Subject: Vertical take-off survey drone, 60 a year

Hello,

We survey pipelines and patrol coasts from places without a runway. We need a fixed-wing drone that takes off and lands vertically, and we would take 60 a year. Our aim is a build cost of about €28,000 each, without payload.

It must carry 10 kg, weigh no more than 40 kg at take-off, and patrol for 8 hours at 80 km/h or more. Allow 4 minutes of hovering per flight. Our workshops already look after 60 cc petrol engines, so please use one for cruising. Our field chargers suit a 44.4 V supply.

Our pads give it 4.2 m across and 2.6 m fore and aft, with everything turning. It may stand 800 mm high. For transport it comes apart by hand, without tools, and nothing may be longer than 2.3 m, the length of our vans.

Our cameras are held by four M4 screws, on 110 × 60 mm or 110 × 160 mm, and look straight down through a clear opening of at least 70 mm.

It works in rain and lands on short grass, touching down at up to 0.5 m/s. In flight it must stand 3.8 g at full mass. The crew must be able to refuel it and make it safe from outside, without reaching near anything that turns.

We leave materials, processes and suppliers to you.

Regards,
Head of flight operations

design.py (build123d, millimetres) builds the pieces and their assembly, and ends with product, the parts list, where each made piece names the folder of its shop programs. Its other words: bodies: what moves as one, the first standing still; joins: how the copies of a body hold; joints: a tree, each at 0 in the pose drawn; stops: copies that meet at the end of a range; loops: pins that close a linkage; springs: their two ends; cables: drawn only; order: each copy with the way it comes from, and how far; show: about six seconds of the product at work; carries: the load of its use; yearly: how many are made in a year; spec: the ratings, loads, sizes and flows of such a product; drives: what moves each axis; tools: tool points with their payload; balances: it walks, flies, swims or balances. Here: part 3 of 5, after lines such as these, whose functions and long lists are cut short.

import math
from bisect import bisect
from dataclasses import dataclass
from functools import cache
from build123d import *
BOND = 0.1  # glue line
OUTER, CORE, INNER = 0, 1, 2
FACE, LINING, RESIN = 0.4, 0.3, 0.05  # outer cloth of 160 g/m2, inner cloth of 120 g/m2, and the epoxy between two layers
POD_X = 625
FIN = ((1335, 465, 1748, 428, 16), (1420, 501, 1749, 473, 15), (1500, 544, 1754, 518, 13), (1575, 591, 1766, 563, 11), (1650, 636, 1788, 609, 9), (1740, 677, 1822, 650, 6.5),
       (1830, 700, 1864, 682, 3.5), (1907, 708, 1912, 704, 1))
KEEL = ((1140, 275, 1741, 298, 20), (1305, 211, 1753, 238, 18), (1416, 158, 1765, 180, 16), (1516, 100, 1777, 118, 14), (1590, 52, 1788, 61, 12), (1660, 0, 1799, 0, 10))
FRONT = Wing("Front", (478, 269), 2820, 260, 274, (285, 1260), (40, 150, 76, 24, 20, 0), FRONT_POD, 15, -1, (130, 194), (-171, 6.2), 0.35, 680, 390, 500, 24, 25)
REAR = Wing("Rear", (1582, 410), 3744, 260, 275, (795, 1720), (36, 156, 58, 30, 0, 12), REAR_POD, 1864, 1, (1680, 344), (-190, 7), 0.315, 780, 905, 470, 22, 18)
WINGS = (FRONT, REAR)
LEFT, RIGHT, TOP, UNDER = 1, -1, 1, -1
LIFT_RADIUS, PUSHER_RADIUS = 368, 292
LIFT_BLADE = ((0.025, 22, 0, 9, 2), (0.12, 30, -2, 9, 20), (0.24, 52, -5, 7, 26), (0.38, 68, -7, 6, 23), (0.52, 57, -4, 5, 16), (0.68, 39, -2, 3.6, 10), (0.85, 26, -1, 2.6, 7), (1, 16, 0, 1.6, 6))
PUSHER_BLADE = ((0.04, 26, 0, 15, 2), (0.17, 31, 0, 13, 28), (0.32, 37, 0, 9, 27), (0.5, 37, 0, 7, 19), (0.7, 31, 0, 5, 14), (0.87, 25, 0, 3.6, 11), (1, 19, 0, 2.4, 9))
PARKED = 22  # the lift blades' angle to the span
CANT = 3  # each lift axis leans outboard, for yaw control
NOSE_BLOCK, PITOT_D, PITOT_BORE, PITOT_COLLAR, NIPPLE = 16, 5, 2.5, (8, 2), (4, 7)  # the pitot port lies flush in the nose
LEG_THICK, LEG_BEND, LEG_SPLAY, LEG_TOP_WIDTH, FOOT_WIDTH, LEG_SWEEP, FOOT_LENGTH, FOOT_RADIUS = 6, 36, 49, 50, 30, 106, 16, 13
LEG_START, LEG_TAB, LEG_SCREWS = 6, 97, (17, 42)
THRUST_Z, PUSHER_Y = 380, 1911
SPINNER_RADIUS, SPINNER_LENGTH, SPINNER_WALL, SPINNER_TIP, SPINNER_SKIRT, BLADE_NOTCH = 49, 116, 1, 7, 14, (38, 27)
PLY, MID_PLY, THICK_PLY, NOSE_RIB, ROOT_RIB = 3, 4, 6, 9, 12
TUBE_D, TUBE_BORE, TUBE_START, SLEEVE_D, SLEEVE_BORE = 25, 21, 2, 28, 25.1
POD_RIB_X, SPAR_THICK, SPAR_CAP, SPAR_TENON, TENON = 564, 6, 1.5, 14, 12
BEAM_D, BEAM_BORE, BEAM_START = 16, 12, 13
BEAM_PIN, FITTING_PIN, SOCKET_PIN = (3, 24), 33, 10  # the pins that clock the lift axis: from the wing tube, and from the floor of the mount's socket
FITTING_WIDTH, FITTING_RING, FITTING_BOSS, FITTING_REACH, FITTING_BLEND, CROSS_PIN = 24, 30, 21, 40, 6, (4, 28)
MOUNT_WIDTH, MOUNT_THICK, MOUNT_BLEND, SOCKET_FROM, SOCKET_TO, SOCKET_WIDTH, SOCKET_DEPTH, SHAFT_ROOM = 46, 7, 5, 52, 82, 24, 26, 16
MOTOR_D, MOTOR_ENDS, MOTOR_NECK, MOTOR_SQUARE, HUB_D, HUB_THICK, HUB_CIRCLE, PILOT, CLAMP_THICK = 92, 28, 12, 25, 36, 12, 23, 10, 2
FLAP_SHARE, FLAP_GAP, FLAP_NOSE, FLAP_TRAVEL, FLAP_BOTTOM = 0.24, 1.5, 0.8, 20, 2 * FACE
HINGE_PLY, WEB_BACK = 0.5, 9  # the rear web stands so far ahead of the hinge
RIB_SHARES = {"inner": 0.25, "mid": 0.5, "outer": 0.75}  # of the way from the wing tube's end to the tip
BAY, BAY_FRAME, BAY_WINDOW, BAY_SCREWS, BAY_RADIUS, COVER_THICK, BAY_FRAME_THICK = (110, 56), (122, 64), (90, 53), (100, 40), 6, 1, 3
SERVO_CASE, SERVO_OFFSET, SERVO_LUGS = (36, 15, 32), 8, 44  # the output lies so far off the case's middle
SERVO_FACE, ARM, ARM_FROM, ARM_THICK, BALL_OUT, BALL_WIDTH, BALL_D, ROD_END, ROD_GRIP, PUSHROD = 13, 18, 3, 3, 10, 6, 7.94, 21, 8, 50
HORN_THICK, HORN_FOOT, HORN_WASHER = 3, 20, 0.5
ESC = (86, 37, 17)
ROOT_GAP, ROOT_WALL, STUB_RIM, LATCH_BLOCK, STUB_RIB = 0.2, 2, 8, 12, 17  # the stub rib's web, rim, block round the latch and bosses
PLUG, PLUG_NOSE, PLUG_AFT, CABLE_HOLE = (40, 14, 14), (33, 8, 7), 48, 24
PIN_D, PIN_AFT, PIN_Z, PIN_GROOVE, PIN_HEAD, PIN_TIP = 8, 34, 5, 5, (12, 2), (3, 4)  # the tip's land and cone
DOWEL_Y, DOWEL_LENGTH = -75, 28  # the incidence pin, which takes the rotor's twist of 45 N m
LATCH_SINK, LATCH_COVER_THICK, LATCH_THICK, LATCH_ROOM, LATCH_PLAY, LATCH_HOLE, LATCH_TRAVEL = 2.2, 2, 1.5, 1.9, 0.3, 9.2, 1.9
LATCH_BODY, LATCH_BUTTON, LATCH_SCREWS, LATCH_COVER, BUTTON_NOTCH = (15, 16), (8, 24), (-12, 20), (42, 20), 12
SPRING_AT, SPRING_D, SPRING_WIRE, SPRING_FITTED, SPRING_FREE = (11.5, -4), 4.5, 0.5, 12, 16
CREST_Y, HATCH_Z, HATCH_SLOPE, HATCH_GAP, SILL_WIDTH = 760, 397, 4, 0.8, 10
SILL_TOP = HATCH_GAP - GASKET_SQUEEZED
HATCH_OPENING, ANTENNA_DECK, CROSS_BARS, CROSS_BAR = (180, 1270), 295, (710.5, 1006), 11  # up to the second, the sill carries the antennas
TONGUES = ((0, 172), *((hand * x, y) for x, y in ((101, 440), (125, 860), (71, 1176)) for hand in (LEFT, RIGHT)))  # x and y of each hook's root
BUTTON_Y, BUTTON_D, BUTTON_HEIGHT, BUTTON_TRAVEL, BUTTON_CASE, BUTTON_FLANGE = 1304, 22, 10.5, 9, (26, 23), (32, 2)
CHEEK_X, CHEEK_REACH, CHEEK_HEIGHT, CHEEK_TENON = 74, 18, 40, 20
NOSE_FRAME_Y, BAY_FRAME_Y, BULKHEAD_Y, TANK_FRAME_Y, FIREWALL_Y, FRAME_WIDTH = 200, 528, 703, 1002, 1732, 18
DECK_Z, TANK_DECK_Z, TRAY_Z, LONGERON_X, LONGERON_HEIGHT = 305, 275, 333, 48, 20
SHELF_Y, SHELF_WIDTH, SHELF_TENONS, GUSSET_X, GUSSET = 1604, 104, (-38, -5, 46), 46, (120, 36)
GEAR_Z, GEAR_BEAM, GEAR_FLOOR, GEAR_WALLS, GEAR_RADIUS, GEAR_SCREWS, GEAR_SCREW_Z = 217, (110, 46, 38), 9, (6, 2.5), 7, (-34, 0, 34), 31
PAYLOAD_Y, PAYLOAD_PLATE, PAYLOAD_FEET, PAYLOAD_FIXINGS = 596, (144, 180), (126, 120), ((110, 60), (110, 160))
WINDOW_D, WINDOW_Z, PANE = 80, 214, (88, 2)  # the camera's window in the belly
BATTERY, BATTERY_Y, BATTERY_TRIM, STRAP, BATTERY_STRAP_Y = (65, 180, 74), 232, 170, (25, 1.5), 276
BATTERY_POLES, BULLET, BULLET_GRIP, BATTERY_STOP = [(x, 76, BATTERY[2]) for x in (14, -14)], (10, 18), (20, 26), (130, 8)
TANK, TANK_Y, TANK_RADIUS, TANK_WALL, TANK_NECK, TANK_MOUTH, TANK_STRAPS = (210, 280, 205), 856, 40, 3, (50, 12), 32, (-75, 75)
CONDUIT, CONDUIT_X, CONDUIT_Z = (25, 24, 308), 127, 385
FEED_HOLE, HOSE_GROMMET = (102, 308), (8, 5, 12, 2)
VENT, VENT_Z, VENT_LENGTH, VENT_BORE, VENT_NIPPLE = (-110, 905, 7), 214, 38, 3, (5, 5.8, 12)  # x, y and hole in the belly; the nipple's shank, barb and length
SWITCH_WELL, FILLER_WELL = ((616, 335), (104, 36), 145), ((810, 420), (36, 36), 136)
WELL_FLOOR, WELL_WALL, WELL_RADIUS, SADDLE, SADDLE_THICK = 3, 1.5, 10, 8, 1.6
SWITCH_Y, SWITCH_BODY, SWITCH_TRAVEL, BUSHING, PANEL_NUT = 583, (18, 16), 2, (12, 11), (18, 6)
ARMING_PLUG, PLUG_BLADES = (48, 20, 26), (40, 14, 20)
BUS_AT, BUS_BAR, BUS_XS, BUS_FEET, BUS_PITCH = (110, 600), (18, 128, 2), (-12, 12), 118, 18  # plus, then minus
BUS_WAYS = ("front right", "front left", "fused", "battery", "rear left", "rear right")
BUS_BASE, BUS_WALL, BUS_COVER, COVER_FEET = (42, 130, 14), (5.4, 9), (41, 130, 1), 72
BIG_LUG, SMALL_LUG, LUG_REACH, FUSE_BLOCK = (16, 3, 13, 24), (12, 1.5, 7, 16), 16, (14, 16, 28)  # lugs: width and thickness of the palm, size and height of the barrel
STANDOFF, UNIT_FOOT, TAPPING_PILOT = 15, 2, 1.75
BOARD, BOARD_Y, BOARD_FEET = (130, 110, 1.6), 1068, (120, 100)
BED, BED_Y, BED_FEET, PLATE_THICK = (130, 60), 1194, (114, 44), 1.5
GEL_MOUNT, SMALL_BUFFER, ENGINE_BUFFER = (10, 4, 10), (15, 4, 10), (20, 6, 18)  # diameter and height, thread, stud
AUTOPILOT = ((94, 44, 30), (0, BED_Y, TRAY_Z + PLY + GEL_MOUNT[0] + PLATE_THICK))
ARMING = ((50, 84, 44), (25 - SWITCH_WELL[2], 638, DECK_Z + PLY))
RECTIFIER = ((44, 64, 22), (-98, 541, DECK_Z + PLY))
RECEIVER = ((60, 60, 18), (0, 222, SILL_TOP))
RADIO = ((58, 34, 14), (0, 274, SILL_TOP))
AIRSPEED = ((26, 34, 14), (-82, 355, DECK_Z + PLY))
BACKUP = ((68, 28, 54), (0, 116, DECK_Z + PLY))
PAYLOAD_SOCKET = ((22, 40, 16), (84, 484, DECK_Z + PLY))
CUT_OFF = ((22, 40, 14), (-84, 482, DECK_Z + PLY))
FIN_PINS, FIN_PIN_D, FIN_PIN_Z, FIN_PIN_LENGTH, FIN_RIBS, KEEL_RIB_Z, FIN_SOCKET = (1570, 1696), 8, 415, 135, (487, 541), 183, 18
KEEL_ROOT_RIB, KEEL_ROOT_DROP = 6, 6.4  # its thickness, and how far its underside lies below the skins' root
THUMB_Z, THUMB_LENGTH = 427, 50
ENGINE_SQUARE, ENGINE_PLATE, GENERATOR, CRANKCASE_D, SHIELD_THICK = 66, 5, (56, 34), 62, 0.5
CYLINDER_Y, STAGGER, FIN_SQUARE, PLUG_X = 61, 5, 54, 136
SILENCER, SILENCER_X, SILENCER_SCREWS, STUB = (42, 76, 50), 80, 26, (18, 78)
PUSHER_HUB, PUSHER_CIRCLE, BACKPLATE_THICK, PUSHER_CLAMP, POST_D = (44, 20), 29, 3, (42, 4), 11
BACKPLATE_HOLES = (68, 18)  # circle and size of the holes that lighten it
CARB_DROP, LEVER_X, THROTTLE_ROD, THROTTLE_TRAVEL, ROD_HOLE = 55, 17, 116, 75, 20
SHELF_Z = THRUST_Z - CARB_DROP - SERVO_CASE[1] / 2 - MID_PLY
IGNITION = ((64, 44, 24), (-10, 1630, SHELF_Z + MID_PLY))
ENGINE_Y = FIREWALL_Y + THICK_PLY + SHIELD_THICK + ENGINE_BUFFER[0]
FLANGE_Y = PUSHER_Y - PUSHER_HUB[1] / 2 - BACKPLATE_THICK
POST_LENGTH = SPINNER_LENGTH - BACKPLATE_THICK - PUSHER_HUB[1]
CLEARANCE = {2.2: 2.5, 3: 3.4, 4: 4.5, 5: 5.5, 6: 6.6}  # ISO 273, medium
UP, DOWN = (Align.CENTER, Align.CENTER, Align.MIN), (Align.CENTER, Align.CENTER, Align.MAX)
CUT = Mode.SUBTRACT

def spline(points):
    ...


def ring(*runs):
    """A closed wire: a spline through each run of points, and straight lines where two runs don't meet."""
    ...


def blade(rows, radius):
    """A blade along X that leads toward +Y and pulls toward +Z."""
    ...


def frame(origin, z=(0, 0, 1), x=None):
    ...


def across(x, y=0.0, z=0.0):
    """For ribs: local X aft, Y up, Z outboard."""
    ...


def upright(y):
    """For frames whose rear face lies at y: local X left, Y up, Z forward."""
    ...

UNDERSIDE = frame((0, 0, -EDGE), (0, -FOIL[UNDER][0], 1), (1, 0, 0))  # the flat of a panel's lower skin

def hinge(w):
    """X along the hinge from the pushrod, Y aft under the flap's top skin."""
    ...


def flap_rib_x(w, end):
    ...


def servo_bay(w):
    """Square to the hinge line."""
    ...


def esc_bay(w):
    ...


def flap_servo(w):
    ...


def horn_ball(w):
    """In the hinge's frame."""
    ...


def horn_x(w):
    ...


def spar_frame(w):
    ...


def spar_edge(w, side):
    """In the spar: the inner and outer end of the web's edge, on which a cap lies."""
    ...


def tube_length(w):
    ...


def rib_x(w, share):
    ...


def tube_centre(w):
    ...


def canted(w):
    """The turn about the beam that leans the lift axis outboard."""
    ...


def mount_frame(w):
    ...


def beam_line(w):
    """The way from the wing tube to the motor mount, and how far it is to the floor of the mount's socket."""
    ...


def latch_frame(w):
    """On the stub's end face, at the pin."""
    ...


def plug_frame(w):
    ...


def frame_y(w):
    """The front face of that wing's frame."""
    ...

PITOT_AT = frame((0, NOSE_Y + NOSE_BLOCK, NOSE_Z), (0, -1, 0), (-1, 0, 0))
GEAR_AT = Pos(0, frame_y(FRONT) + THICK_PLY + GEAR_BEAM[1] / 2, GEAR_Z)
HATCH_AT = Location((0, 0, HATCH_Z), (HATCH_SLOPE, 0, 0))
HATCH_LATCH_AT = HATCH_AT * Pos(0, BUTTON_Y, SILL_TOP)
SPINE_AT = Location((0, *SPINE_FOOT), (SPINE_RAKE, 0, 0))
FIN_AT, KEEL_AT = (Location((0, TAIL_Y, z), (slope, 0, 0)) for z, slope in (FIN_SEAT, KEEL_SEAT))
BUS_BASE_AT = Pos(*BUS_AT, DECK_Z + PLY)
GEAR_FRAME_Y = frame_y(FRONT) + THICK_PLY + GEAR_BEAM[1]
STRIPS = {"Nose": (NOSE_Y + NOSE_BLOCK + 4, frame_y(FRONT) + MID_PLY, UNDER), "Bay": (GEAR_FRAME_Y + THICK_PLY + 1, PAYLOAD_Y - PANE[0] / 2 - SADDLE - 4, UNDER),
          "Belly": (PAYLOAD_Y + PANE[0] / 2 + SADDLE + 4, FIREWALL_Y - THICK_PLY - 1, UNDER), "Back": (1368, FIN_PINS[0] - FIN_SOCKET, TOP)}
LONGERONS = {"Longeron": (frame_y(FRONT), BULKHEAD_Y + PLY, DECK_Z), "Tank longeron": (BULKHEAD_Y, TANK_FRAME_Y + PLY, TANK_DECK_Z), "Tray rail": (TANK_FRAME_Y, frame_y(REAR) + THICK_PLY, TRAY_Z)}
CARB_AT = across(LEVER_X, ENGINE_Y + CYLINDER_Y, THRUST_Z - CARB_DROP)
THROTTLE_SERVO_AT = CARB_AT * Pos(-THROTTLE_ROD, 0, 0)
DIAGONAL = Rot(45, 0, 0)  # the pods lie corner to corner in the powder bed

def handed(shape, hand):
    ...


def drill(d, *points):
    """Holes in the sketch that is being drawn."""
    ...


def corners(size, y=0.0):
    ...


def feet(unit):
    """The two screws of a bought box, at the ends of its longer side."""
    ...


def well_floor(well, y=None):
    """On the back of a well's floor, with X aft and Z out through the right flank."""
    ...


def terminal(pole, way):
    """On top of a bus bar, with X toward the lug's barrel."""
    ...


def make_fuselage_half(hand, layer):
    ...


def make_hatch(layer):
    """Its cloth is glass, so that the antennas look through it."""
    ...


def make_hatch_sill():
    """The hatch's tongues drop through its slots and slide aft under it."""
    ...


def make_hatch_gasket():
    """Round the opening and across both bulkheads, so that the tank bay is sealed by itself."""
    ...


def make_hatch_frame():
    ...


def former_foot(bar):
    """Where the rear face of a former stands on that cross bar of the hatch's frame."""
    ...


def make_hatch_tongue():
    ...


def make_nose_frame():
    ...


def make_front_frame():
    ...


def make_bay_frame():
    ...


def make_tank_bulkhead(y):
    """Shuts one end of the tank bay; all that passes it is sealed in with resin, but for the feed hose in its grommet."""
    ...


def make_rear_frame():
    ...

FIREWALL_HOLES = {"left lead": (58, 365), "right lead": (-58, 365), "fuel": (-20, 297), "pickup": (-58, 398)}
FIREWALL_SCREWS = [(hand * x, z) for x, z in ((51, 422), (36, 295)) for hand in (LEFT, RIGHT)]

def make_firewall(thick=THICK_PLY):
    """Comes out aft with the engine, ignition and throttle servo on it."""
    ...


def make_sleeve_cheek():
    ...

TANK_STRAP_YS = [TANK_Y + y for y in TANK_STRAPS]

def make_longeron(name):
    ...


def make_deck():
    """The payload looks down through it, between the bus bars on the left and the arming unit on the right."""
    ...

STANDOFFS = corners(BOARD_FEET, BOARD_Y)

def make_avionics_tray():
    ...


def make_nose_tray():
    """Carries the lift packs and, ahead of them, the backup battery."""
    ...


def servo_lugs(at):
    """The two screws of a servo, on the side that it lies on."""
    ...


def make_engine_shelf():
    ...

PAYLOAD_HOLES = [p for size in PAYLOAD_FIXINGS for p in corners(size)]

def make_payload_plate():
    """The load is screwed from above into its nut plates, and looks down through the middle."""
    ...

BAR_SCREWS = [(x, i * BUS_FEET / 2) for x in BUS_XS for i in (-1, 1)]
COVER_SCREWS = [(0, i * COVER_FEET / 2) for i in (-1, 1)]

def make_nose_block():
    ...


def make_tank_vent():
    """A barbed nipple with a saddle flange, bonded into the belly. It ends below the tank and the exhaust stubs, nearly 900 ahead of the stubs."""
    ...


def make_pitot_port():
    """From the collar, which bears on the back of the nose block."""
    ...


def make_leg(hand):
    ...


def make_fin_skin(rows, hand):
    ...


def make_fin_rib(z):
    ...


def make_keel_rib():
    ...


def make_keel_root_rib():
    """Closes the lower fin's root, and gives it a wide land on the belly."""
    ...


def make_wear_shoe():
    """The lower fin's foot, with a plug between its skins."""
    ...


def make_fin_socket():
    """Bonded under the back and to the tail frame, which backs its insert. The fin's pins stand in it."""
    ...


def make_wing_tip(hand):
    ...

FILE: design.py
def make_rotor_clamp():
    with BuildPart() as clamp:
        with BuildSketch():
            Circle(HUB_D / 2 - 1)
            Circle(PILOT / 2, mode=CUT)
            with PolarLocations(HUB_CIRCLE / 2, 4, 45):
                Circle(CLEARANCE[3] / 2, mode=CUT)
        extrude(amount=CLAMP_THICK)
    return clamp.part


def make_cover_frame():
    with BuildPart() as rim:
        with BuildSketch():
            RectangleRounded(*BAY_FRAME, BAY_RADIUS)
            RectangleRounded(*BAY_WINDOW, 3, mode=CUT)
            RectangleRounded(BAY[0] - 4, BAY_SCREWS[1] - 10, 3, mode=CUT)
            add(drill(3, *corners(BAY_SCREWS)), mode=CUT)  # M3
        extrude(amount=BAY_FRAME_THICK)
    return rim.part


def make_controller_cover():
    """Also the speed controller's heat sink, in the rotor's inflow."""
    with BuildPart() as cover:
        with BuildSketch():
            RectangleRounded(*BAY, BAY_RADIUS)
            add(drill(CLEARANCE[3], *corners(BAY_SCREWS), *feet((ESC, (0, 0, 0)))), mode=CUT)
        extrude(amount=COVER_THICK)
    return cover.part


def make_servo_cover():
    with BuildPart() as cover:
        with BuildSketch():
            RectangleRounded(*BAY, BAY_RADIUS)
            add(drill(CLEARANCE[3], *corners(BAY_SCREWS), *((SERVO_FACE - SERVO_CASE[2] / 2, i * SERVO_LUGS / 2) for i in (-1, 1))), mode=CUT)
            with Locations((SERVO_FACE + ARM_FROM + ARM_THICK / 2 + 0.5, SERVO_OFFSET)):
                SlotOverall(28, ARM_THICK + 3, rotation=90, mode=CUT)
        extrude(amount=COVER_THICK)
    return cover.part


# ---------------------------------------------------------------- pusher
def spinner_profile():
    """Inside the spinner, radius and depth from its tip: an ogive that runs out into a skirt."""
    turns = [math.radians(a) for a in range(0, 91, 6)]
    return [(SPINNER_TIP + (SPINNER_RADIUS - SPINNER_TIP) * math.sin(t) ** 1.15, (SPINNER_LENGTH - SPINNER_SKIRT) * (1 - math.cos(t))) for t in turns]


def make_spinner():
    inside = spline(spinner_profile())
    outside = [inside @ (k / 24) + (inside % (k / 24)).rotate(Axis.Z, -90) * SPINNER_WALL for k in range(1, 24)]
    rim, hole = SPINNER_RADIUS + SPINNER_WALL, CLEARANCE[4] / 2
    wall = ring([(hole, -SPINNER_WALL), (hole, 0)], spinner_profile(), [(SPINNER_RADIUS, SPINNER_LENGTH), (rim, SPINNER_LENGTH)], [(rim, SPINNER_LENGTH - SPINNER_SKIRT), *outside[::-1], (SPINNER_TIP, -SPINNER_WALL)])
    with BuildPart() as spinner:
        with BuildSketch(Plane.XZ.rotated((0, 0, 90))):
            add(Face(wall))
        revolve(axis=Axis.Z)
        with Locations((0, 0, SPINNER_LENGTH)):
            Box(4 * SPINNER_RADIUS, BLADE_NOTCH[0], 2 * BLADE_NOTCH[1], mode=CUT)
    return spinner.part


def make_spinner_backplate():
    with BuildPart() as plate:
        with BuildSketch():
            Circle(SPINNER_RADIUS - 0.15)
            Circle(PILOT / 2, mode=CUT)
            with PolarLocations(PUSHER_CIRCLE / 2, 4, 45):
                Circle(CLEARANCE[5] / 2, mode=CUT)
            with PolarLocations(BACKPLATE_HOLES[0] / 2, 8):
                Circle(BACKPLATE_HOLES[1] / 2, mode=CUT)
        extrude(amount=BACKPLATE_THICK)
    return plate.part


POST_THREAD = (4, 11, 15)  # M4, tapped and drilled depth


def make_pusher_clamp():
    """The propeller's washer, with a post that carries the spinner's tip."""
    with BuildPart() as clamp:
        Cylinder(PUSHER_CLAMP[0] / 2, PUSHER_CLAMP[1], align=UP)
        Cylinder(POST_D / 2, POST_LENGTH, align=UP)
        chamfer(clamp.edges().sort_by(Axis.Z)[-1], 0.5)
        with PolarLocations(PUSHER_CIRCLE / 2, 4, 45):
            Hole(CLEARANCE[5] / 2)
        with Locations((0, 0, POST_LENGTH)):
            Hole(POST_THREAD[0] / 2, POST_THREAD[1])
            Hole(3.3 / 2, POST_THREAD[2])
    return clamp.part


# ---------------------------------------------------------------- bought units
def make_tube(d, bore, length):
    with BuildPart() as tube:
        Cylinder(d / 2, length, align=UP)
        Hole(bore / 2)
    return tube.part


def make_insert(d, thread, length):
    with BuildPart() as insert:
        Cylinder(d / 2, length, align=DOWN)
        Hole(thread / 2)
    return insert.part


def make_rod(d, length):
    with BuildPart() as rod:
        Cylinder(d / 2, length, align=UP)
        chamfer(rod.edges().filter_by(GeomType.CIRCLE), d / 10)
    return rod.part


def make_pushrod(centres):
    with BuildPart() as rod:
        Cylinder(3 / 2, centres - 2 * (ROD_END - ROD_GRIP), align=DOWN)
        chamfer(rod.edges().filter_by(GeomType.CIRCLE), 0.36)
    return rod.part


def make_wing_tube(w):
    """Drilled for the cross pin together with its fitting."""
    with BuildPart() as tube:
        Cylinder(TUBE_D / 2, tube_length(w), align=UP)
        chamfer(tube.edges().filter_by(GeomType.CIRCLE), 0.8)
        Hole(TUBE_BORE / 2)
        with Locations((0, 0, POD_X - TUBE_START)):
            Cylinder(CROSS_PIN[0] / 2 + 0.025, 2 * TUBE_D, rotation=(90, 0, 0), mode=CUT)
    return tube.part


def make_beam(w, hand):
    """Both pin holes are drilled in one jig, which sets the cant of the motor's seat."""
    length = beam_line(w)[1] - BEAM_START
    with BuildPart() as beam:
        Cylinder(BEAM_D / 2, length, align=UP)
        chamfer(beam.edges().filter_by(GeomType.CIRCLE), 0.8)
        Hole(BEAM_BORE / 2)
        with Locations(Pos(0, 0, FITTING_PIN - BEAM_START), Pos(0, 0, length - SOCKET_PIN) * Rot(0, 0, CANT * w.way * hand)):
            Cylinder(BEAM_PIN[0] / 2 + 0.025, 2 * BEAM_D, rotation=(90, 0, 0), mode=CUT)
    return beam.part


@cache
def propeller(rows, radius, hub, circle, screw):
    with BuildPart() as prop:
        Cylinder(hub[0] / 2, hub[1], rotation=(0, 0, 90))
        with PolarLocations(0, 2):
            add(blade(rows, radius))
        Hole(PILOT / 2)
        with PolarLocations(circle / 2, 4, 45):
            Hole(CLEARANCE[screw] / 2)
    return prop.part


def make_lift_rotor(hand):
    """The left hand turns anticlockwise, seen from above."""
    return handed(propeller(LIFT_BLADE, LIFT_RADIUS, (HUB_D, HUB_THICK), HUB_CIRCLE, 3), hand)


def make_pusher():
    return handed(propeller(PUSHER_BLADE, PUSHER_RADIUS, PUSHER_HUB, PUSHER_CIRCLE, 5), RIGHT)


def make_motor_stator(w):
    end = -9 - w.stack
    with BuildPart() as stator:
        with BuildSketch(Plane.XZ):
            Polygon((7.5, end), (14, end), (14, -8), (MOTOR_D / 2 - 3, -8), (MOTOR_D / 2 - 3, -6), (24, 0), (7.5, 0), align=None)
        revolve(axis=Axis.Z)
        with BuildSketch(Plane.XY.offset(-8)):  # the stack, 83 across
            Circle(41.5)
            Circle(26, mode=CUT)
            with PolarLocations(38, 18):
                Rectangle(12, 2, mode=CUT)
        extrude(amount=-w.stack)
        with GridLocations(MOTOR_SQUARE, MOTOR_SQUARE, 2, 2):
            Hole(4 / 2, 7)
    return stator.part

def make_motor_bell(w):
    r, seat, face, end = MOTOR_D / 2, -w.motor_height, MOTOR_NECK - w.motor_height, -9.1 - w.stack
    with BuildPart() as bell:
        with BuildSketch(Plane.XZ):
            Polygon((0, seat - 6), (PILOT / 2 - 0.02, seat - 6), (PILOT / 2 - 0.02, seat), (HUB_D / 2, seat), (HUB_D / 2, face), (r - 2, face + 4), (r, face + 6), (r, -9), (r - 4, -9), (r - 4, end),
                    (7.47, end), (7.47, -1), (0, -1), align=None)
        revolve(axis=Axis.Z)
        with Locations((0, 0, seat)):
            with PolarLocations(HUB_CIRCLE / 2, 4, 45):
                Hole(3 / 2, 7)
        with Locations((0, 0, face)):
            with PolarLocations(30, 6):
                Hole(9, 7)
    return bell.part


def make_box_unit(size, from_above=True):
    """A cased electronic unit. Its two screws sit at the bottom of wells, or go into tapped holes underneath."""
    with BuildPart() as unit:
        with BuildSketch():
            RectangleRounded(*size[:2], 3)
        extrude(amount=size[2])
        chamfer(unit.edges().group_by(Axis.Z)[-1], 1)
        with Locations(*((x, y, size[2] * from_above) for x, y in feet((size, (0, 0, 0))))):
            if from_above:
                CounterBoreHole(CLEARANCE[3] / 2, 3.25, size[2] - UNIT_FOOT)
            else:
                Hole(3 / 2, 7)
    return unit.part


def make_arming_unit():
    case = make_box_unit(ARMING[0])
    with BuildPart() as unit:
        add(case)
        with Locations(Pos(ARMING[1]).inverse() * well_floor(SWITCH_WELL, ARMING[1][1])):
            Box(PLUG_BLADES[0] + BOND, PLUG_BLADES[1] + BOND, PLUG_BLADES[2] + 1, align=DOWN, mode=CUT)
    return unit.part


def make_arming_plug():
    """Pulled by its eye, once the radio cut-off has stopped everything."""
    width, height, length = ARMING_PLUG
    with BuildPart() as plug:
        Box(*PLUG_BLADES, align=DOWN)
        chamfer(plug.edges().group_by(Axis.Z)[0], 1)
        Box(width, height, 2 * WELL_FLOOR, align=UP)
        with BuildSketch(Plane.XZ):
            RectangleRounded(width - 8, length, 4, align=(Align.CENTER, Align.MIN))
            with Locations((0, length - 11)):
                SlotOverall(width - 18, 14, mode=CUT)
        extrude(amount=3, both=True)
    return plug.part


def make_backup_switch():
    with BuildPart() as case:
        Cylinder(SWITCH_BODY[0] / 2, SWITCH_BODY[1], align=DOWN)
        Cylinder(BUSHING[0] / 2, BUSHING[1], align=UP)
        Cylinder(4.05, BUSHING[1], align=UP, mode=CUT)
        Cylinder(5.05, SWITCH_TRAVEL + 4, align=DOWN, mode=CUT)
    return case.part


def make_switch_button():
    with BuildPart() as button:
        Cylinder(5, 4, align=DOWN)
        Cylinder(4, BUSHING[1] + SWITCH_TRAVEL + 2, align=UP)
        fillet(button.edges().sort_by(Axis.Z)[-1], 1)
    return button.part


def make_fuel_filler():
    """Shut until the fuelling hose's plug is in it; its elbow points aft."""
    with BuildPart() as filler:
        Cylinder(9, 12, align=DOWN)
        Cylinder(BUSHING[0] / 2, BUSHING[1], align=UP)
        Cylinder(5, BUSHING[1] + 7, align=UP)
        Cylinder(3, BUSHING[1] + 7, align=UP, mode=CUT)
        with Locations(across(0, 0, -6)):
            Cylinder(2.5, 22, align=UP)
    return filler.part


def make_ring_lug(width, thick, barrel, height):
    """Bent square, with the barrel upright."""
    with BuildPart() as lug:
        with BuildSketch():
            Circle(width / 2)
            Rectangle(LUG_REACH, barrel - 1, align=(Align.MIN, Align.CENTER))
            Circle(3.2, mode=CUT)
        extrude(amount=thick)
        with Locations((LUG_REACH, 0, 0)):
            Cylinder(barrel / 2, height, align=UP)
    return lug.part


def make_fuse_block():
    """Screwed to the plus bar by its own tab, so that no thin lead is unfused."""
    tab = make_ring_lug(*SMALL_LUG)
    with BuildPart() as block:
        add(tab)
        with Locations((LUG_REACH, 0, 0)):
            Box(*FUSE_BLOCK, align=UP)
    return block.part


def make_battery(size, poles=()):
    with BuildPart() as pack:
        Box(*size, align=UP)
        fillet(pack.edges().filter_by(Axis.Y), 4)
        for pole in poles:
            with Locations(pole):
                Hole(BULLET[0] / 2, BULLET[1])
    return pack.part


def make_battery_plug():
    with BuildPart() as plug:
        Cylinder(BULLET[0] / 2 + 0.02, BULLET[1] - 1, align=DOWN)
        Cylinder(BULLET_GRIP[0] / 2, BULLET_GRIP[1], align=UP)
        chamfer([plug.edges().sort_by(Axis.Z)[k] for k in (0, -1)], 1)
    return plug.part


def make_strap(width, height, radius):
    """A loop round the deck and what stands on it."""
    with BuildPart() as strap:
        for grow, mode in ((STRAP[1], Mode.ADD), (0, CUT)):
            with BuildSketch(Plane.XZ) as loop:
                with Locations((0, (height - PLY) / 2)):
                    Rectangle(width + 2 * grow, height + PLY + 2 * grow)
                fillet(loop.vertices().group_by(Axis.Y)[-1], radius + grow)
            extrude(amount=STRAP[0] / 2, both=True, mode=mode)
    return strap.part


def make_tank_stopper():
    """An expanding stopper with fill, feed and vent nipples, a roll-over valve in the vent, and a pickup with a felt filter."""
    with BuildPart() as stopper:
        Cylinder(TANK_MOUTH / 2 + 4, 12, align=UP)
        Cylinder(8, 18, align=UP)
        Cylinder(TANK_MOUTH / 2 + 0.3, 12, align=DOWN)
        with Locations((0, 0, -TANK_WALL - 1)):
            Cone(TANK_MOUTH / 2, TANK_MOUTH / 2 + 1.3, 6, align=DOWN)  # its bulge under the wall
        Cylinder(2.5, TANK[2] - 10, align=DOWN)
        with Locations((0, 0, 12 - TANK[2])):
            Cylinder(8, 18, align=DOWN)
        for x, d in ((-8, VENT_NIPPLE[0]), (8, NIPPLE[0])):
            with Locations((x, 18, 6)):
                Cylinder(d / 2, 20, rotation=(90, 0, 0))
        with Locations((-20, 0, 6)):
            Cylinder(VENT_NIPPLE[0] / 2, 20, rotation=(0, 90, 0))
    return stopper.part


def make_root_plug():
    with BuildPart() as plug:
        Box(*PLUG, align=UP)
        with BuildSketch():
            Trapezoid(*PLUG_NOSE[:2], 80)
        extrude(amount=-PLUG_NOSE[2])
    return plug.part


def make_root_socket():
    with BuildPart() as socket:
        Box(*PLUG, align=DOWN)
        with BuildSketch():
            Trapezoid(PLUG_NOSE[0] + 0.5, PLUG_NOSE[1] + 0.4, 80)
        extrude(amount=-PLUG_NOSE[2], mode=CUT)
    return socket.part


def make_servo_case():
    with BuildPart() as case:
        with Locations((-SERVO_OFFSET, 0, 0)):
            Box(*SERVO_CASE, align=DOWN)
        fillet(case.edges().filter_by(Axis.Z), 1.5)
        with BuildSketch(Plane.XZ):
            with Locations((-SERVO_OFFSET, -SERVO_CASE[2] / 2)):
                SlotCenterToCenter(SERVO_LUGS, 7)
                with GridLocations(SERVO_LUGS, 0, 2, 1):
                    Circle(3 / 2, mode=CUT)
        extrude(amount=SERVO_CASE[1] / 2, both=True)
        Cylinder(6, 1.5, align=UP)
        Hole(3, 6)
    return case.part


def make_lever_shaft():
    """A 5.9 shaft (the servo's 25-tooth spline, the carburettor's spindle) with its arm, tapped M3."""
    with BuildPart() as lever:
        with Locations((0, 0, -6)):
            Cylinder(5.9 / 2, 6 + ARM_FROM, align=UP)
        with BuildSketch(Plane.XY.offset(ARM_FROM)):
            SlotCenterPoint((ARM / 2, 0), (ARM, 0), 7)
            Circle(5)
        extrude(amount=ARM_THICK)
        with Locations((ARM, 0, ARM_FROM)):
            Cylinder(2.6, BALL_OUT - BALL_WIDTH / 2 - ARM_FROM, align=UP)
            Hole(3 / 2)
    return lever.part


def make_rod_end():
    with BuildPart() as body:
        Cylinder(6, 4.5, rotation=(90, 0, 0))
        fillet(body.edges().filter_by(GeomType.CIRCLE), 0.675)
        with Locations((0, 0, -ROD_END)):
            Cylinder(3.25, 16, align=UP)
        with BuildSketch(Plane.XY.offset(-ROD_END)):
            RegularPolygon(3.5, 6, major_radius=False)
        extrude(amount=3)
        with Locations((0, 0, -ROD_END)):
            Hole(3 / 2, 10)
        Sphere(BALL_D / 2 + 0.03, rotation=(90, 0, 0), mode=CUT)
    return body.part


def make_rod_end_ball():
    with BuildPart() as ball:
        Sphere(BALL_D / 2)
        Box(BALL_D, BALL_WIDTH, BALL_D, mode=Mode.INTERSECT)
        Cylinder(3 / 2, BALL_WIDTH, rotation=(90, 0, 0), mode=CUT)
    return ball.part


def make_engine_case():
    """Back plate, crankcase, two finned cylinders and the carburettor; the crankshaft lies on Y."""
    aft = frame((0, 0, 0), (0, 1, 0), (1, 0, 0))
    with BuildPart() as case:
        with BuildSketch(aft):
            RectangleRounded(ENGINE_SQUARE + 18, ENGINE_SQUARE + 18, 9)
            add(drill(CLEARANCE[6], *corners((ENGINE_SQUARE, ENGINE_SQUARE))), mode=CUT)
            with PolarLocations(62, 4):
                Circle(29, mode=CUT)
        extrude(amount=ENGINE_PLATE)
        with BuildSketch():
            Polygon((0, ENGINE_PLATE), (24, ENGINE_PLATE), (24, 18), (CRANKCASE_D / 2, 26), (CRANKCASE_D / 2, 94), (20, 106), (18, 123), (0, 123), align=None)
        revolve(axis=Axis.Y)
        for hand in (LEFT, RIGHT):
            barrel = frame((0, CYLINDER_Y + hand * STAGGER, 0), (hand, 0, 0), (0, 1, 0))
            with Locations(barrel):
                Box(48, 48, 36, align=UP)
                Cylinder(20, 106, align=UP)
            with BuildSketch(*(barrel * Pos(0, 0, 44 + 6 * k) for k in range(10))):
                RectangleRounded(FIN_SQUARE + 6, FIN_SQUARE, 12)
            extrude(amount=2)
            with Locations(barrel * Pos(0, 0, 100)):
                with GridLocations(0, 8, 1, 5):
                    Box(46, 2, 12, align=UP)
                Cylinder(10, 12, align=UP)
            with Locations((hand * SILENCER_X, CYLINDER_Y + hand * STAGGER, 0)):
                Box(22, SILENCER_SCREWS + 9, FIN_SQUARE / 2 + 2, align=DOWN)
                with Locations((0, 0, -FIN_SQUARE / 2 - 2)):
                    with GridLocations(0, SILENCER_SCREWS, 1, 2):
                        Hole(5 / 2, 12)
        with Locations((0, CYLINDER_Y, 0)):
            Box(2 * LEVER_X, 36, CARB_DROP + 14, align=DOWN)
            Cylinder(13, CARB_DROP + 28, align=DOWN)
            with Locations((0, 0, -CARB_DROP - 28)):
                Hole(9, 20)
        with Locations(across(LEVER_X, CYLINDER_Y, -CARB_DROP)):
            Hole(3, 6)
        with Locations(aft * Pos(0, 0, 123)):
            Hole(7.5, 40)
    return case.part


def make_crankshaft():
    """From the propeller flange at z = 0."""
    with BuildPart() as shaft:
        Cylinder(PUSHER_HUB[0] / 2 - 1, FLANGE_Y - ENGINE_Y - 124, align=DOWN)
        Cylinder(7.47, FLANGE_Y - ENGINE_Y - 83, align=DOWN)
        Cylinder(PILOT / 2 - 0.02, BACKPLATE_THICK + PUSHER_HUB[1] - 2, align=UP)
        chamfer(shaft.edges().sort_by(Axis.Z)[-1], 0.8)
        with PolarLocations(PUSHER_CIRCLE / 2, 4, 45):
            Hole(5 / 2, 15)
    return shaft.part


def make_generator():
    with BuildPart() as drum:
        Cylinder(GENERATOR[0] / 2, GENERATOR[1], align=UP)
        chamfer(drum.edges().sort_by(Axis.Z)[-1], 3)
    return drum.part


def make_plug_cap():
    with BuildPart() as cap:
        with BuildSketch():
            RegularPolygon(8, 6)
        extrude(amount=6)
        Cylinder(5, PLUG_X - 112, align=UP)
        fillet(cap.edges().sort_by(Axis.Z)[-1], 2)
    return cap.part


def make_silencer():
    """From the exhaust flange; the two screws sit at the bottom of wells."""
    with BuildPart() as can:
        with Locations((0, -2, 0)):
            Box(*SILENCER, align=DOWN)
        fillet(can.edges(), 7)
        with Locations((0, -28, -SILENCER[2] - STUB[1])):
            Cylinder(STUB[0] / 2, STUB[1] + SILENCER[2] / 2, align=UP)
            Cylinder(STUB[0] / 2 - 1, STUB[1], align=UP, mode=CUT)
        with GridLocations(0, SILENCER_SCREWS, 1, 2):
            Hole(CLEARANCE[5] / 2)
            with Locations((0, 0, -6)):
                Cylinder(5, SILENCER[2], align=DOWN, mode=CUT)
    return can.part


def make_buffer(size, thread, stud):
    with BuildPart() as buffer:
        Cylinder(size / 2, size, align=UP)
        with Locations((0, 0, size / 2)):
            Cylinder(thread / 2, size + 2 * stud)
    return buffer.part


def make_nut_plate(d):
    with BuildPart() as nut:
        Cylinder(1.75 * d, 0.8, align=UP)
        Cylinder(0.9 * d, d + 2, align=UP)
        Hole(d / 2)
    return nut.part


def make_hatch_latch():
    with BuildPart() as case:
        Cylinder(BUTTON_CASE[0] / 2, BUTTON_CASE[1], align=DOWN)
        with Locations((0, 0, -PLY)):
            Cylinder(BUTTON_FLANGE[0] / 2, BUTTON_FLANGE[1], align=DOWN)
            Cylinder(BUTTON_D / 2 + 0.85, BUTTON_TRAVEL + 8, align=DOWN, mode=CUT)
        Hole(BUTTON_D / 2 + 0.05, PLY)
    return case.part


def make_hatch_button():
    """Stands flush in the hatch and keeps it from sliding forward off its tongues."""
    with BuildPart() as button:
        with Locations((0, 0, -PLY)):
            Cylinder(BUTTON_D / 2, PLY + BUTTON_HEIGHT, align=UP)
            Cylinder(BUTTON_D / 2 + 0.8, 8, align=DOWN)
        fillet(button.edges().sort_by(Axis.Z)[-1], 1)
    return button.part


CAP_HEADS = {3: (5.5, 2.5), 4: (7, 3), 5: (8.5, 4)}  # ISO 4762: head, key
BUTTON_HEADS = {3: (5.7, 1.65, 2), 4: (7.6, 2.2, 2.5), 6: (10.5, 3.3, 4)}  # ISO 7380: head, height, key
LOCK_NUTS = {4: (7, 3.2, 5), 6: (10, 5.2, 7)}  # ISO 10511: flats, hexagon, height


@cache
def make_cap_screw(d, length):
    head, key = CAP_HEADS[d]
    with BuildPart() as screw:
        Cylinder(head / 2, d, align=UP)
        Cylinder(d / 2, length, align=DOWN)
        chamfer([screw.edges().sort_by(Axis.Z)[k] for k in (0, -1)], d / 10)
        with BuildSketch(Plane.XY.offset(d)):
            RegularPolygon(key / 2, 6, major_radius=False)
        extrude(amount=-0.55 * d, mode=CUT)
    return screw.part


@cache
def make_button_screw(d, length):
    head, high, key = BUTTON_HEADS[d]
    with BuildPart() as screw:
        with BuildSketch(Plane.XZ):
            with BuildLine():
                Polyline((0.2 * head, high), (0, high), (0, -length), (d / 2, -length), (d / 2, 0), (head / 2, 0), (head / 2, 0.15 * high))
                RadiusArc((0.2 * head, high), (head / 2, 0.15 * high), 0.55 * head)
            make_face()
        revolve(axis=Axis.Z)
        with BuildSketch(Plane.XY.offset(high)):
            RegularPolygon(key / 2, 6, major_radius=False)
        extrude(amount=-0.6 * high, mode=CUT)
    return screw.part


def make_tapping_screw():
    with BuildPart() as screw:
        with BuildSketch(Plane.XZ):
            Polygon((0, -9.5), (0.2, -9.5), (1.1, -7.7), (1.1, 0), (2.1, 0), (2.1, 1.1), (1.4, 1.8), (0, 1.8), align=None)
        revolve(axis=Axis.Z)
    return screw.part


def make_thumb_screw():
    with BuildPart() as screw:
        Cylinder(4 / 2, THUMB_LENGTH, align=DOWN)
        Cylinder(4, 6, align=UP)
        with Locations((0, 0, 6)):
            Cylinder(8, 3.5, align=UP)
    return screw.part


def make_grommet(hole, bore, flange, lip, panel):
    with BuildPart() as grommet:
        Cylinder(flange / 2, lip, align=DOWN)
        Cylinder(hole / 2 + 0.2, panel + lip, align=UP)
        rims = grommet.edges().filter_by(GeomType.CIRCLE).sort_by(Axis.Z)
        fillet(rims[0], 1)
        with Locations((0, 0, panel + 0.3)):
            Cone(hole / 2 + 0.6, hole / 2 - 0.4, lip + 1, align=UP)  # barb
        Hole(bore / 2)
    return grommet.part


def make_plain_nut(d, flats, height):
    with BuildPart() as nut:
        with BuildSketch():
            RegularPolygon(flats / 2, 6, major_radius=False)
        extrude(amount=height)
        Hole(d / 2)
    return nut.part


def make_lock_nut(d):
    flats, hexagon, high = LOCK_NUTS[d]
    with BuildPart() as nut:
        with BuildSketch():
            RegularPolygon(flats / 2, 6, major_radius=False)
        extrude(amount=hexagon)
        Cylinder(0.45 * flats, high, align=UP)
        Hole(d / 2)
    return nut.part


def make_standoff():
    with BuildPart() as post:
        with BuildSketch():
            RegularPolygon(5.5 / 2, 6, major_radius=False)
            Circle(3 / 2, mode=CUT)
        extrude(amount=STANDOFF)
    return post.part


# ---------------------------------------------------------------- where each copy sits
PLACES = {}  # piece: the places of its copies
PANELS = {(w, hand): {} for w in WINGS for hand in (LEFT, RIGHT)}  # for each panel, piece: the names of its copies
BODY = {}  # the same for the fuselage
HANDS = {LEFT: "left", RIGHT: "right"}
LAYERS = ("skin", "core", "lining")
SHELLS = {hand: (f"Fuselage {name}", f"Fuselage core {name}", f"Fuselage lining {name}") for hand, name in HANDS.items()}
HATCH_SHELL = ("Hatch", "Hatch core", "Hatch lining")
OVER, QUARTER = Rot(180, 0, 0), Rot(90, 0, 0)


def opposite(v):
    return Vector(-v.X, v.Y, v.Z)


def mirrored(at, flip="y", thick=0.0):
    """The place on the right side for a piece that is mirrored in, or is even about, its own x, its y, or the middle of its thickness (z)."""
    p = Plane(at * Pos(0, 0, thick))
    return frame(opposite(p.origin), opposite(p.z_dir) * (-1 if flip == "z" else 1), opposite(p.x_dir) * (-1 if flip == "x" else 1))


def place(piece, *places, where=BODY, key=None):
    for at in places:
        PLACES.setdefault(piece, []).append(at)
        where.setdefault(key or piece, []).append(f"{piece}-{len(PLACES[piece])}")


def round_about(circle):
    return [Rot(0, 0, 45 + 90 * k) * Pos(circle / 2, 0, 0) for k in range(4)]


def linkage(drive, centres):
    """Piece and place along a pushrod that runs aft from the servo's hanging arm."""
    balls = [drive * Pos(x, -ARM, BALL_OUT) for x in (0, centres)]
    ends = [ball * frame((0, 0, 0), (way, 0, 0), (0, 1, 0)) for ball, way in zip(balls, (-1, 1))]
    return [("Servo case", drive), ("Servo output", drive * Rot(0, 0, -90)), ("Rod end ball", balls[0] * QUARTER), ("Link screw", balls[0] * Pos(0, 0, BALL_WIDTH / 2)),
            *(("Rod end", end) for end in ends), *(("Jam nut", end * frame((0, 0, -ROD_END), (0, 0, -1), (1, 0, 0))) for end in ends),
            ("Flap rod" if centres == PUSHROD else "Throttle rod", balls[0] * frame((ROD_END - ROD_GRIP, 0, 0), (-1, 0, 0)))]


def turning(hand):
    """1 is anticlockwise, seen from above. Both rotors of a side turn alike, so yaw comes from the cant: a diagonal pair's thrust has an arm of 40 about the upright axis."""
    return -hand


def place_panel(w, hand):
    def put(piece, *places, flip="y", thick=0.0, within=w.place):
        places = [within * at if hand == LEFT else mirrored(within * at, "z" if thick else flip, thick) for at in places]
        name = piece.format(w=w.name, h=HANDS[hand], r="Anticlockwise" if turning(hand) > 0 else "Clockwise")
        place(name, *places, where=PANELS[w, hand], key=piece.format(w="", h="", r="").strip())

    flap, latch, motor, (beam, reach) = hinge(w), latch_frame(w), mount_frame(w), beam_line(w)
    put("{w} stub rib {h}", Location(), flip="x")
    put("{w} fillet doubler {h}", Location(), flip="x", within=Location())
    put("Root socket", plug_frame(w), flip="x")
    plate = -LATCH_SINK - LATCH_COVER_THICK - LATCH_ROOM / 2
    put("Latch plate", latch * Pos(0, 0, plate - LATCH_THICK / 2), thick=LATCH_THICK)
    put("Latch spring", latch * frame((*SPRING_AT, plate), (0, 1, 0)))
    put("Latch cover", latch * Pos(0, 0, -LATCH_SINK - LATCH_COVER_THICK), thick=LATCH_COVER_THICK)
    put("Latch screw", *(latch * Pos(y, 0, -LATCH_SINK) for y in LATCH_SCREWS))
    put("Latch pin", latch * Pos(0, 0, ROOT_GAP + BOND + ROOT_RIB) * OVER)
    put("Incidence pin", across(w.root + ROOT_RIB - DOWEL_LENGTH, DOWEL_Y, PIN_Z))
    put("Root plug", plug_frame(w), flip="x")
    for layer in LAYERS:
        put(f"{{w}} top {layer} {{h}}", Location(), flip="x")
        put(f"{{w}} lower {layer} {{h}}", Location(), flip="x")
    put("{w} nose tape {h}", Location(), flip="x")
    put("Wing tip {h}", Pos(w.end + BOND / 2, 0, 0), flip="x")
    put("{w} root rib", across(w.root + BOND), thick=ROOT_RIB)
    put("{w} pod rib", across(POD_RIB_X), thick=THICK_PLY)
    put("{w} nose rib", across(w.nose_rib), thick=NOSE_RIB)
    for which, share in RIB_SHARES.items():
        put(f"{{w}} {which} rib", across(rib_x(w, share)), thick=PLY)
    put("{w} spar", spar_frame(w), thick=SPAR_THICK)
    for side in (TOP, UNDER):
        inner, outer = spar_edge(w, side)
        put("{w} spar cap", spar_frame(w) * frame(inner + Vector(0, side * BOND / 2, SPAR_THICK / 2), Vector(0, 0, side).cross(outer - inner), outer - inner))
    put("{w} hinge web", flap * upright(-WEB_BACK), thick=PLY)
    put("{w} hinge ply", flap * Pos(0, 0, -HINGE_PLY / 2), thick=HINGE_PLY)
    put("{w} flap top", flap * Pos(0, 0, (HINGE_PLY + BOND) / 2), thick=FACE)
    put("{w} flap bottom", UNDERSIDE, thick=FLAP_BOTTOM)
    put("{w} flap spar", flap * upright(FLAP_NOSE + PLY), thick=PLY)
    put("{w} inner flap rib", flap * across(flap_rib_x(w, 0)), thick=PLY)
    put("{w} outer flap rib", flap * across(flap_rib_x(w, 1)), thick=PLY)
    put("{w} flap horn", flap * across(horn_x(w)), thick=HORN_THICK)
    for piece, at in linkage(flap_servo(w), PUSHROD):
        put(piece, at)
    ball = flap * across(*horn_ball(w))
    put("Rod end ball", ball * QUARTER)
    put("Link screw", ball * Pos(0, 0, BALL_WIDTH / 2))
    put("Horn washer", ball * Pos(0, 0, -BALL_WIDTH / 2 - HORN_WASHER))
    for cover, bay in (("Servo cover", servo_bay(w)), ("Controller cover", esc_bay(w))):
        put(cover, bay, thick=COVER_THICK)
        put("Cover frame", bay * Pos(0, 0, COVER_THICK))
        put("Cover screw", *(bay * Pos(*p) * OVER for p in corners(BAY_SCREWS)))
    put("Speed controller", esc_bay(w) * Pos(0, 0, COVER_THICK))
    put("Unit screw", *(at * Pos(0, 0, COVER_THICK) for at in servo_lugs(flap_servo(w))), *(esc_bay(w) * Pos(*p) * OVER for p in feet((ESC, (0, 0, 0)))))
    world, fitting = Location(), frame(tube_centre(w), (1, 0, 0), beam)
    put("{w} wing tube", fitting * Pos(0, 0, TUBE_START - POD_X), within=world)
    put("Beam fitting", fitting, within=world)
    put("Cross pin", fitting * frame((0, -CROSS_PIN[1] / 2, 0), (0, 1, 0)), within=world)
    put("{w} beam {h}", fitting * across(BEAM_START), within=world)
    put("Beam pin", *(turn * fitting * Pos(far, 0, -BEAM_PIN[1] / 2) for turn, far in ((world, FITTING_PIN), (canted(w), reach - SOCKET_PIN))), within=world)
    put("{w} motor mount", motor, flip="x", within=world)
    put("{w} pod {h}", Pos(motor.position) * DIAGONAL.inverse(), flip="x", within=world)
    put("{w} motor stator", motor, within=world)
    put("Motor screw", *(motor * Pos(*p, MOUNT_THICK) for p in corners((MOTOR_SQUARE, MOTOR_SQUARE))), within=world)
    hub = canted(w) * Location((POD_X, *w.rotor), (0, 0, -PARKED))
    clamp = hub * Pos(0, 0, -HUB_THICK / 2 - CLAMP_THICK)
    put("{w} motor bell", hub * Pos(0, 0, HUB_THICK / 2 + w.motor_height), within=world)
    put("{r} rotor", hub, flip="x", within=world)
    put("Rotor clamp", clamp, within=world)
    put("Rotor screw", *(clamp * at * OVER for at in round_about(HUB_CIRCLE)), within=world)

def place_fuselage():
    for piece in (*SHELLS[LEFT], *SHELLS[RIGHT], "Fin left", "Fin right", "Keel left", "Keel right", "Wear shoe", "Fin socket", "Nose block", "Tank vent", "Switch well", "Filler well", "Air scoop",
                  "Window frame", *(f"{name} strip" for name in STRIPS)):
        place(piece, Location())
    for piece in HATCH_SHELL:
        place(piece, HATCH_AT)
    for piece, height in {"Hatch sill": SILL_TOP - PLY, "Hatch gasket": SILL_TOP, "Hatch frame": HATCH_GAP, "Button collar": 0}.items():
        place(piece, HATCH_AT * Pos(0, 0, height))
    deck, tank_deck, tray = DECK_Z + PLY, TANK_DECK_Z + PLY, TRAY_Z + PLY
    place("Keel root rib", KEEL_AT * Pos(0, 0, -KEEL_ROOT_DROP))
    levels = {"Deck": DECK_Z, "Tank deck": TANK_DECK_Z, "Avionics tray": TRAY_Z, "Nose tray": DECK_Z, "Engine shelf": SHELF_Z, "Keel rib": KEEL_RIB_Z, "Lower fin rib": FIN_RIBS[0], "Upper fin rib": FIN_RIBS[1]}
    for piece, z in levels.items():
        place(piece, Pos(0, 0, z))
    stations = {"Nose frame": NOSE_FRAME_Y + PLY, "Front frame": frame_y(FRONT) + THICK_PLY, "Gear frame": GEAR_FRAME_Y + THICK_PLY, "Bay frame": BAY_FRAME_Y + PLY / 2, "Tank bulkhead": BULKHEAD_Y + PLY, "Tank frame": TANK_FRAME_Y + PLY,
                "Rear frame": frame_y(REAR) + THICK_PLY, "Firewall": FIREWALL_Y + THICK_PLY, "Tail frame": FIREWALL_Y, "Heat shield": ENGINE_Y - ENGINE_BUFFER[0],
                **{f"{w.name} hatch former": former_foot(bar).Y for w, bar in zip(WINGS, CROSS_BARS)}}
    for piece, y in stations.items():
        place(piece, upright(y))
    place("Grommet", *(upright(stations["Heat shield"]) * Pos(*at) for at in FIREWALL_HOLES.values()))
    place("Hose grommet", upright(stations["Tank frame"]) * Pos(*FEED_HOLE))
    place("Conduit", *(upright((BULKHEAD_Y + stations["Tank frame"] + CONDUIT[2]) / 2) * Pos(hand * CONDUIT_X, CONDUIT_Z) for hand in HANDS))
    place("Shelf gusset", *(across(hand * GUSSET_X - MID_PLY / 2, FIREWALL_Y, SHELF_Z + MID_PLY) for hand in HANDS))
    place("Window pane", Pos(0, PAYLOAD_Y, WINDOW_Z))
    place("Hatch tongue", *(HATCH_AT * frame((x + MID_PLY / 2, y, HATCH_GAP), (-1, 0, 0), (0, -1, 0)) for x, y in TONGUES))
    place("Hatch latch", HATCH_LATCH_AT)
    place("Hatch button", HATCH_LATCH_AT)
    for piece, (y, _, z) in LONGERONS.items():
        place(piece, *(across(hand * LONGERON_X - PLY / 2, y, z) for hand in HANDS))
    for w in WINGS:
        _, y, z = tube_centre(w)
        place("Sleeve cheek", *(across(hand * CHEEK_X - THICK_PLY / 2, y, z) for hand in HANDS))
        place(f"{w.name} sleeve", across(1 - w.root, y, z))
    place("Pitot port", PITOT_AT)
    place("Keel spine", SPINE_AT)
    place("Keel frame", SPINE_AT)
    place("Fin pin", *(Pos(0, y, FIN_PIN_Z) for y in FIN_PINS))
    for piece in ("Gear beam", "Leg left", "Leg right"):
        place(piece, GEAR_AT)
    place("Leg screw", *(GEAR_AT * Pos(hand * x, 0, -LEG_THICK) * OVER for hand in HANDS for x in LEG_SCREWS))
    seats = [frame((x, y, GEAR_Z + GEAR_SCREW_Z), (0, way, 0)) for y, way in ((frame_y(FRONT), -1), (stations["Gear frame"], 1)) for x in GEAR_SCREWS]
    place("Gear washer", *seats)
    place("Gear screw", *(at * Pos(0, 0, 1) for at in seats))
    for plate, mount, high, size, y, z, thick in (("Payload plate", "Small buffer", SMALL_BUFFER[0], PAYLOAD_FEET, PAYLOAD_Y, deck, MID_PLY), ("Autopilot bed", "Gel mount", GEL_MOUNT[0], BED_FEET, BED_Y, tray, PLATE_THICK)):
        seats = [Pos(*p, z) for p in corners(size, y)]
        place(mount, *seats)
        place("Small washer", *(at * Pos(0, 0, -PLY) * OVER for at in seats), key=f"{mount} washers")
        place("Small nut", *(at * Pos(0, 0, -PLY - 0.8) * OVER for at in seats), key=f"{mount} nuts")
        place(plate, Pos(0, y, z + high))
        place("Small washer", *(at * Pos(0, 0, high + thick) for at in seats), key=f"{plate} washers")
        place("Small nut", *(at * Pos(0, 0, high + thick + 0.8) for at in seats), key=f"{plate} nuts")
    place("Payload nut plate", *(Pos(x, PAYLOAD_Y + y, deck + SMALL_BUFFER[0]) * OVER for x, y in PAYLOAD_HOLES))
    place("Lift battery", *(Pos(hand * (BATTERY[0] + 1) / 2, BATTERY_Y, deck) for hand in HANDS))
    place("Battery plug", *(pack * Pos(pole) for pack in PLACES["Lift battery"] for pole in BATTERY_POLES))
    reach = (BATTERY[1] + BATTERY_STOP[1] + 2) / 2
    place("Battery stop", Pos(0, BATTERY_Y - reach, deck), Pos(0, BATTERY_Y + BATTERY_TRIM + reach, deck))
    place("Battery strap", Pos(0, BATTERY_STRAP_Y, deck))
    place("Backup battery", Pos(BACKUP[1]))
    place("Backup strap", Pos(BACKUP[1]))
    place("Tank", Pos(0, TANK_Y, tank_deck))
    place("Tank strap", *(Pos(0, y, tank_deck) for y in TANK_STRAP_YS))
    place("Tank stopper", Pos(0, TANK_Y, tank_deck + TANK[2] + TANK_NECK[1]))
    place("Standoff", *(Pos(*p, tray) for p in STANDOFFS))
    place("Tray screw", *(Pos(*p, TRAY_Z) * OVER for p in STANDOFFS), key="Standoff screws")
    place("Power board", Pos(0, BOARD_Y, tray + STANDOFF))
    place("Board screw", *(Pos(*p, tray + STANDOFF + BOARD[2]) for p in STANDOFFS))
    bars, cover = BUS_BASE_AT * Pos(0, 0, BUS_BASE[2]), BUS_BASE_AT * Pos(0, 0, BUS_BASE[2] + BUS_WALL[1])
    place("Bus base", BUS_BASE_AT)
    place("Bus bar", *(bars * Pos(x, 0, 0) for x in BUS_XS))
    place("Bar screw", *(bars * Pos(*p, BUS_BAR[2]) for p in BAR_SCREWS))
    place("Bus cover", cover)
    place("Bar screw", *(cover * Pos(*p, BUS_COVER[2]) for p in COVER_SCREWS), key="Bus cover screws")
    for pole in (0, 1):
        for way in BUS_WAYS:
            at, lug = terminal(pole, way), BIG_LUG if way == "battery" else SMALL_LUG
            place("Battery lug" if way == "battery" else "Fuse block" if (pole, way) == (0, "fused") else "Ring lug", at)
            place("Bus screw", at * Pos(0, 0, lug[1]))
            place("Bus nut", at * Pos(0, 0, -BUS_BAR[2]) * OVER)
    switch, filler = well_floor(SWITCH_WELL, SWITCH_Y), well_floor(FILLER_WELL)
    place("Arming plug", well_floor(SWITCH_WELL, ARMING[1][1]))
    place("Backup switch", switch)
    place("Switch button", switch)
    place("Fuel filler", filler)
    place("Panel nut", *(at * Pos(0, 0, WELL_FLOOR) for at in (switch, filler)))
    for piece, (unit, carrier, thick) in UNITS.items():
        at = HATCH_AT if carrier == "Hatch sill" else Location()
        place(piece, at * Pos(unit[1]))
        place("Nut plate", *(at * Pos(*p, unit[1][2] - thick) * OVER for p in feet(unit)), key=f"{piece} nuts")
        place("Tray screw", *(at * Pos(*p, unit[1][2] + UNIT_FOOT) for p in feet(unit)), key=f"{piece} screws")

    aft = lambda y, x=0.0, z=THRUST_Z: frame((x, y, z), (0, 1, 0), (1, 0, 0))
    for x, z in corners((ENGINE_SQUARE, ENGINE_SQUARE), THRUST_Z):
        place("Engine buffer", aft(ENGINE_Y - ENGINE_BUFFER[0], x, z))
        place("Engine washer", aft(FIREWALL_Y, x, z) * OVER)
        place("Engine nut", aft(FIREWALL_Y - 1.6, x, z) * OVER)
        place("Engine washer", aft(ENGINE_Y + ENGINE_PLATE, x, z), key="Engine washers")
        place("Engine nut", aft(ENGINE_Y + ENGINE_PLATE + 1.6, x, z), key="Engine nuts")
    for x, z in FIREWALL_SCREWS:
        place("Tail nut plate", aft(FIREWALL_Y - THICK_PLY, x, z) * OVER)
        place("Small washer", aft(stations["Heat shield"], x, z), key="Firewall washers")
        place("Firewall screw", aft(stations["Heat shield"] + 0.8, x, z))
    place("Fin insert", aft(FIREWALL_Y - THICK_PLY - BOND, 0, THUMB_Z))
    place("Thumb screw", aft(stations["Heat shield"], 0, THUMB_Z))
    place("Engine", Pos(0, ENGINE_Y, THRUST_Z))
    place("Generator", aft(ENGINE_Y) * OVER)
    for hand in HANDS:
        y = ENGINE_Y + CYLINDER_Y + hand * STAGGER
        port = Pos(hand * SILENCER_X, y, THRUST_Z - FIN_SQUARE / 2 - 2)
        place("Spark plug", frame((hand * 112, y, THRUST_Z), (hand, 0, 0)))
        place("Silencer", port)
        place("Silencer screw", *(port * Pos(0, i * SILENCER_SCREWS / 2, -6) * OVER for i in (-1, 1)))
    for piece, at in linkage(THROTTLE_SERVO_AT, THROTTLE_ROD):
        place(piece, at)
    place("Tray screw", *(at * Pos(0, 0, MID_PLY) for at in servo_lugs(THROTTLE_SERVO_AT)), key="Servo screws")
    place("Throttle lever", CARB_AT * Rot(0, 0, -90))
    place("Rod end ball", CARB_AT * Pos(0, -ARM, BALL_OUT) * QUARTER)
    place("Link screw", CARB_AT * Pos(0, -ARM, BALL_OUT + BALL_WIDTH / 2))
    clamp = aft(PUSHER_Y + PUSHER_HUB[1] / 2)
    place("Crankshaft", aft(FLANGE_Y))
    place("Spinner backplate", aft(FLANGE_Y))
    place("Pusher", aft(PUSHER_Y) * OVER)
    place("Pusher clamp", clamp)
    place("Pusher screw", *(clamp * Pos(0, 0, PUSHER_CLAMP[1]) * at for at in round_about(PUSHER_CIRCLE)))
    place("Spinner", aft(FLANGE_Y + SPINNER_LENGTH) * OVER)
    place("Spinner screw", aft(FLANGE_Y + SPINNER_LENGTH + SPINNER_WALL))


# Each box, what it is screwed to, and how thick that is
UNITS = {"Arming unit": (ARMING, "Deck", PLY), "Generator controller": (RECTIFIER, "Deck", PLY), "Ignition box": (IGNITION, "Engine shelf", MID_PLY), "Autopilot": (AUTOPILOT, "Autopilot bed", PLATE_THICK),
         "Satellite receiver": (RECEIVER, "Hatch sill", PLY), "Radio": (RADIO, "Hatch sill", PLY), "Airspeed sensor": (AIRSPEED, "Deck", PLY), "Payload socket": (PAYLOAD_SOCKET, "Deck", PLY),
         "Cut-off receiver": (CUT_OFF, "Deck", PLY)}
for panel in PANELS:
    place_panel(*panel)
place_fuselage()

if __name__ == "__main__":

    def copies(piece, shape):
        return [at * shape for at in PLACES[piece]]

    assembly = Compound(children=[
        *copies("Fuselage left", make_fuselage_half(LEFT, OUTER)),  # Fuselage left
        *copies("Fuselage core left", make_fuselage_half(LEFT, CORE)),  # Fuselage core left
        *copies("Fuselage lining left", make_fuselage_half(LEFT, INNER)),  # Fuselage lining left
        *copies("Fuselage right", make_fuselage_half(RIGHT, OUTER)),  # Fuselage right
        *copies("Fuselage core right", make_fuselage_half(RIGHT, CORE)),  # Fuselage core right
        *copies("Fuselage lining right", make_fuselage_half(RIGHT, INNER)),  # Fuselage lining right
        *copies("Hatch", make_hatch(OUTER)),  # Hatch
        *copies("Hatch core", make_hatch(CORE)),  # Hatch core
        *copies("Hatch lining", make_hatch(INNER)),  # Hatch lining
        *copies("Hatch sill", make_hatch_sill()),  # Hatch sill
        *copies("Hatch frame", make_hatch_frame()),  # Hatch frame
        *copies("Hatch tongue", make_hatch_tongue()),  # Hatch tongue
        *copies("Nose frame", make_nose_frame()),  # Nose frame
        *copies("Front frame", make_front_frame()),  # Front frame
        *copies("Bay frame", make_bay_frame()),  # Bay frame
        *copies("Tank frame", make_tank_bulkhead(TANK_FRAME_Y)),  # Tank frame
        *copies("Rear frame", make_rear_frame()),  # Rear frame
        *copies("Firewall", make_firewall()),  # Firewall
        *copies("Sleeve cheek", make_sleeve_cheek()),  # Sleeve cheek
        *copies("Longeron", make_longeron("Longeron")),  # Longeron
        *copies("Tank longeron", make_longeron("Tank longeron")),  # Tank longeron
        *copies("Tray rail", make_longeron("Tray rail")),  # Tray rail
        *copies("Deck", make_deck()),  # Deck
        *copies("Avionics tray", make_avionics_tray()),  # Avionics tray
        *copies("Nose tray", make_nose_tray()),  # Nose tray
        *copies("Engine shelf", make_engine_shelf()),  # Engine shelf
        *copies("Payload plate", make_payload_plate()),  # Payload plate
        *copies("Keel rib", make_keel_rib()),  # Keel rib
        *copies("Keel root rib", make_keel_root_rib()),  # Keel root rib
        *copies("Hatch gasket", make_hatch_gasket()),  # Hatch gasket
        *copies("Lower fin rib", make_fin_rib(FIN_RIBS[0])),  # Lower fin rib
        *copies("Upper fin rib", make_fin_rib(FIN_RIBS[1])),  # Upper fin rib
        *copies("Fin left", make_fin_skin(FIN, LEFT)),  # Fin left
        *copies("Keel left", make_fin_skin(KEEL, LEFT)),  # Keel left
        *copies("Leg left", make_leg(LEFT)),  # Leg left
        *copies("Wing tip left", make_wing_tip(LEFT)),  # Wing tip left
        *copies("Fin right", make_fin_skin(FIN, RIGHT)),  # Fin right
        *copies("Keel right", make_fin_skin(KEEL, RIGHT)),  # Keel right
        *copies("Leg right", make_leg(RIGHT)),  # Leg right
        *copies("Wing tip right", make_wing_tip(RIGHT)),  # Wing tip right
        *copies("Wear shoe", make_wear_shoe()),  # Wear shoe
        *copies("Fin socket", make_fin_socket()),  # Fin socket
        *copies("Nose block", make_nose_block()),  # Nose block
        *copies("Tank vent", make_tank_vent()),  # Tank vent
        *copies("Pitot port", make_pitot_port()),  # Pitot port
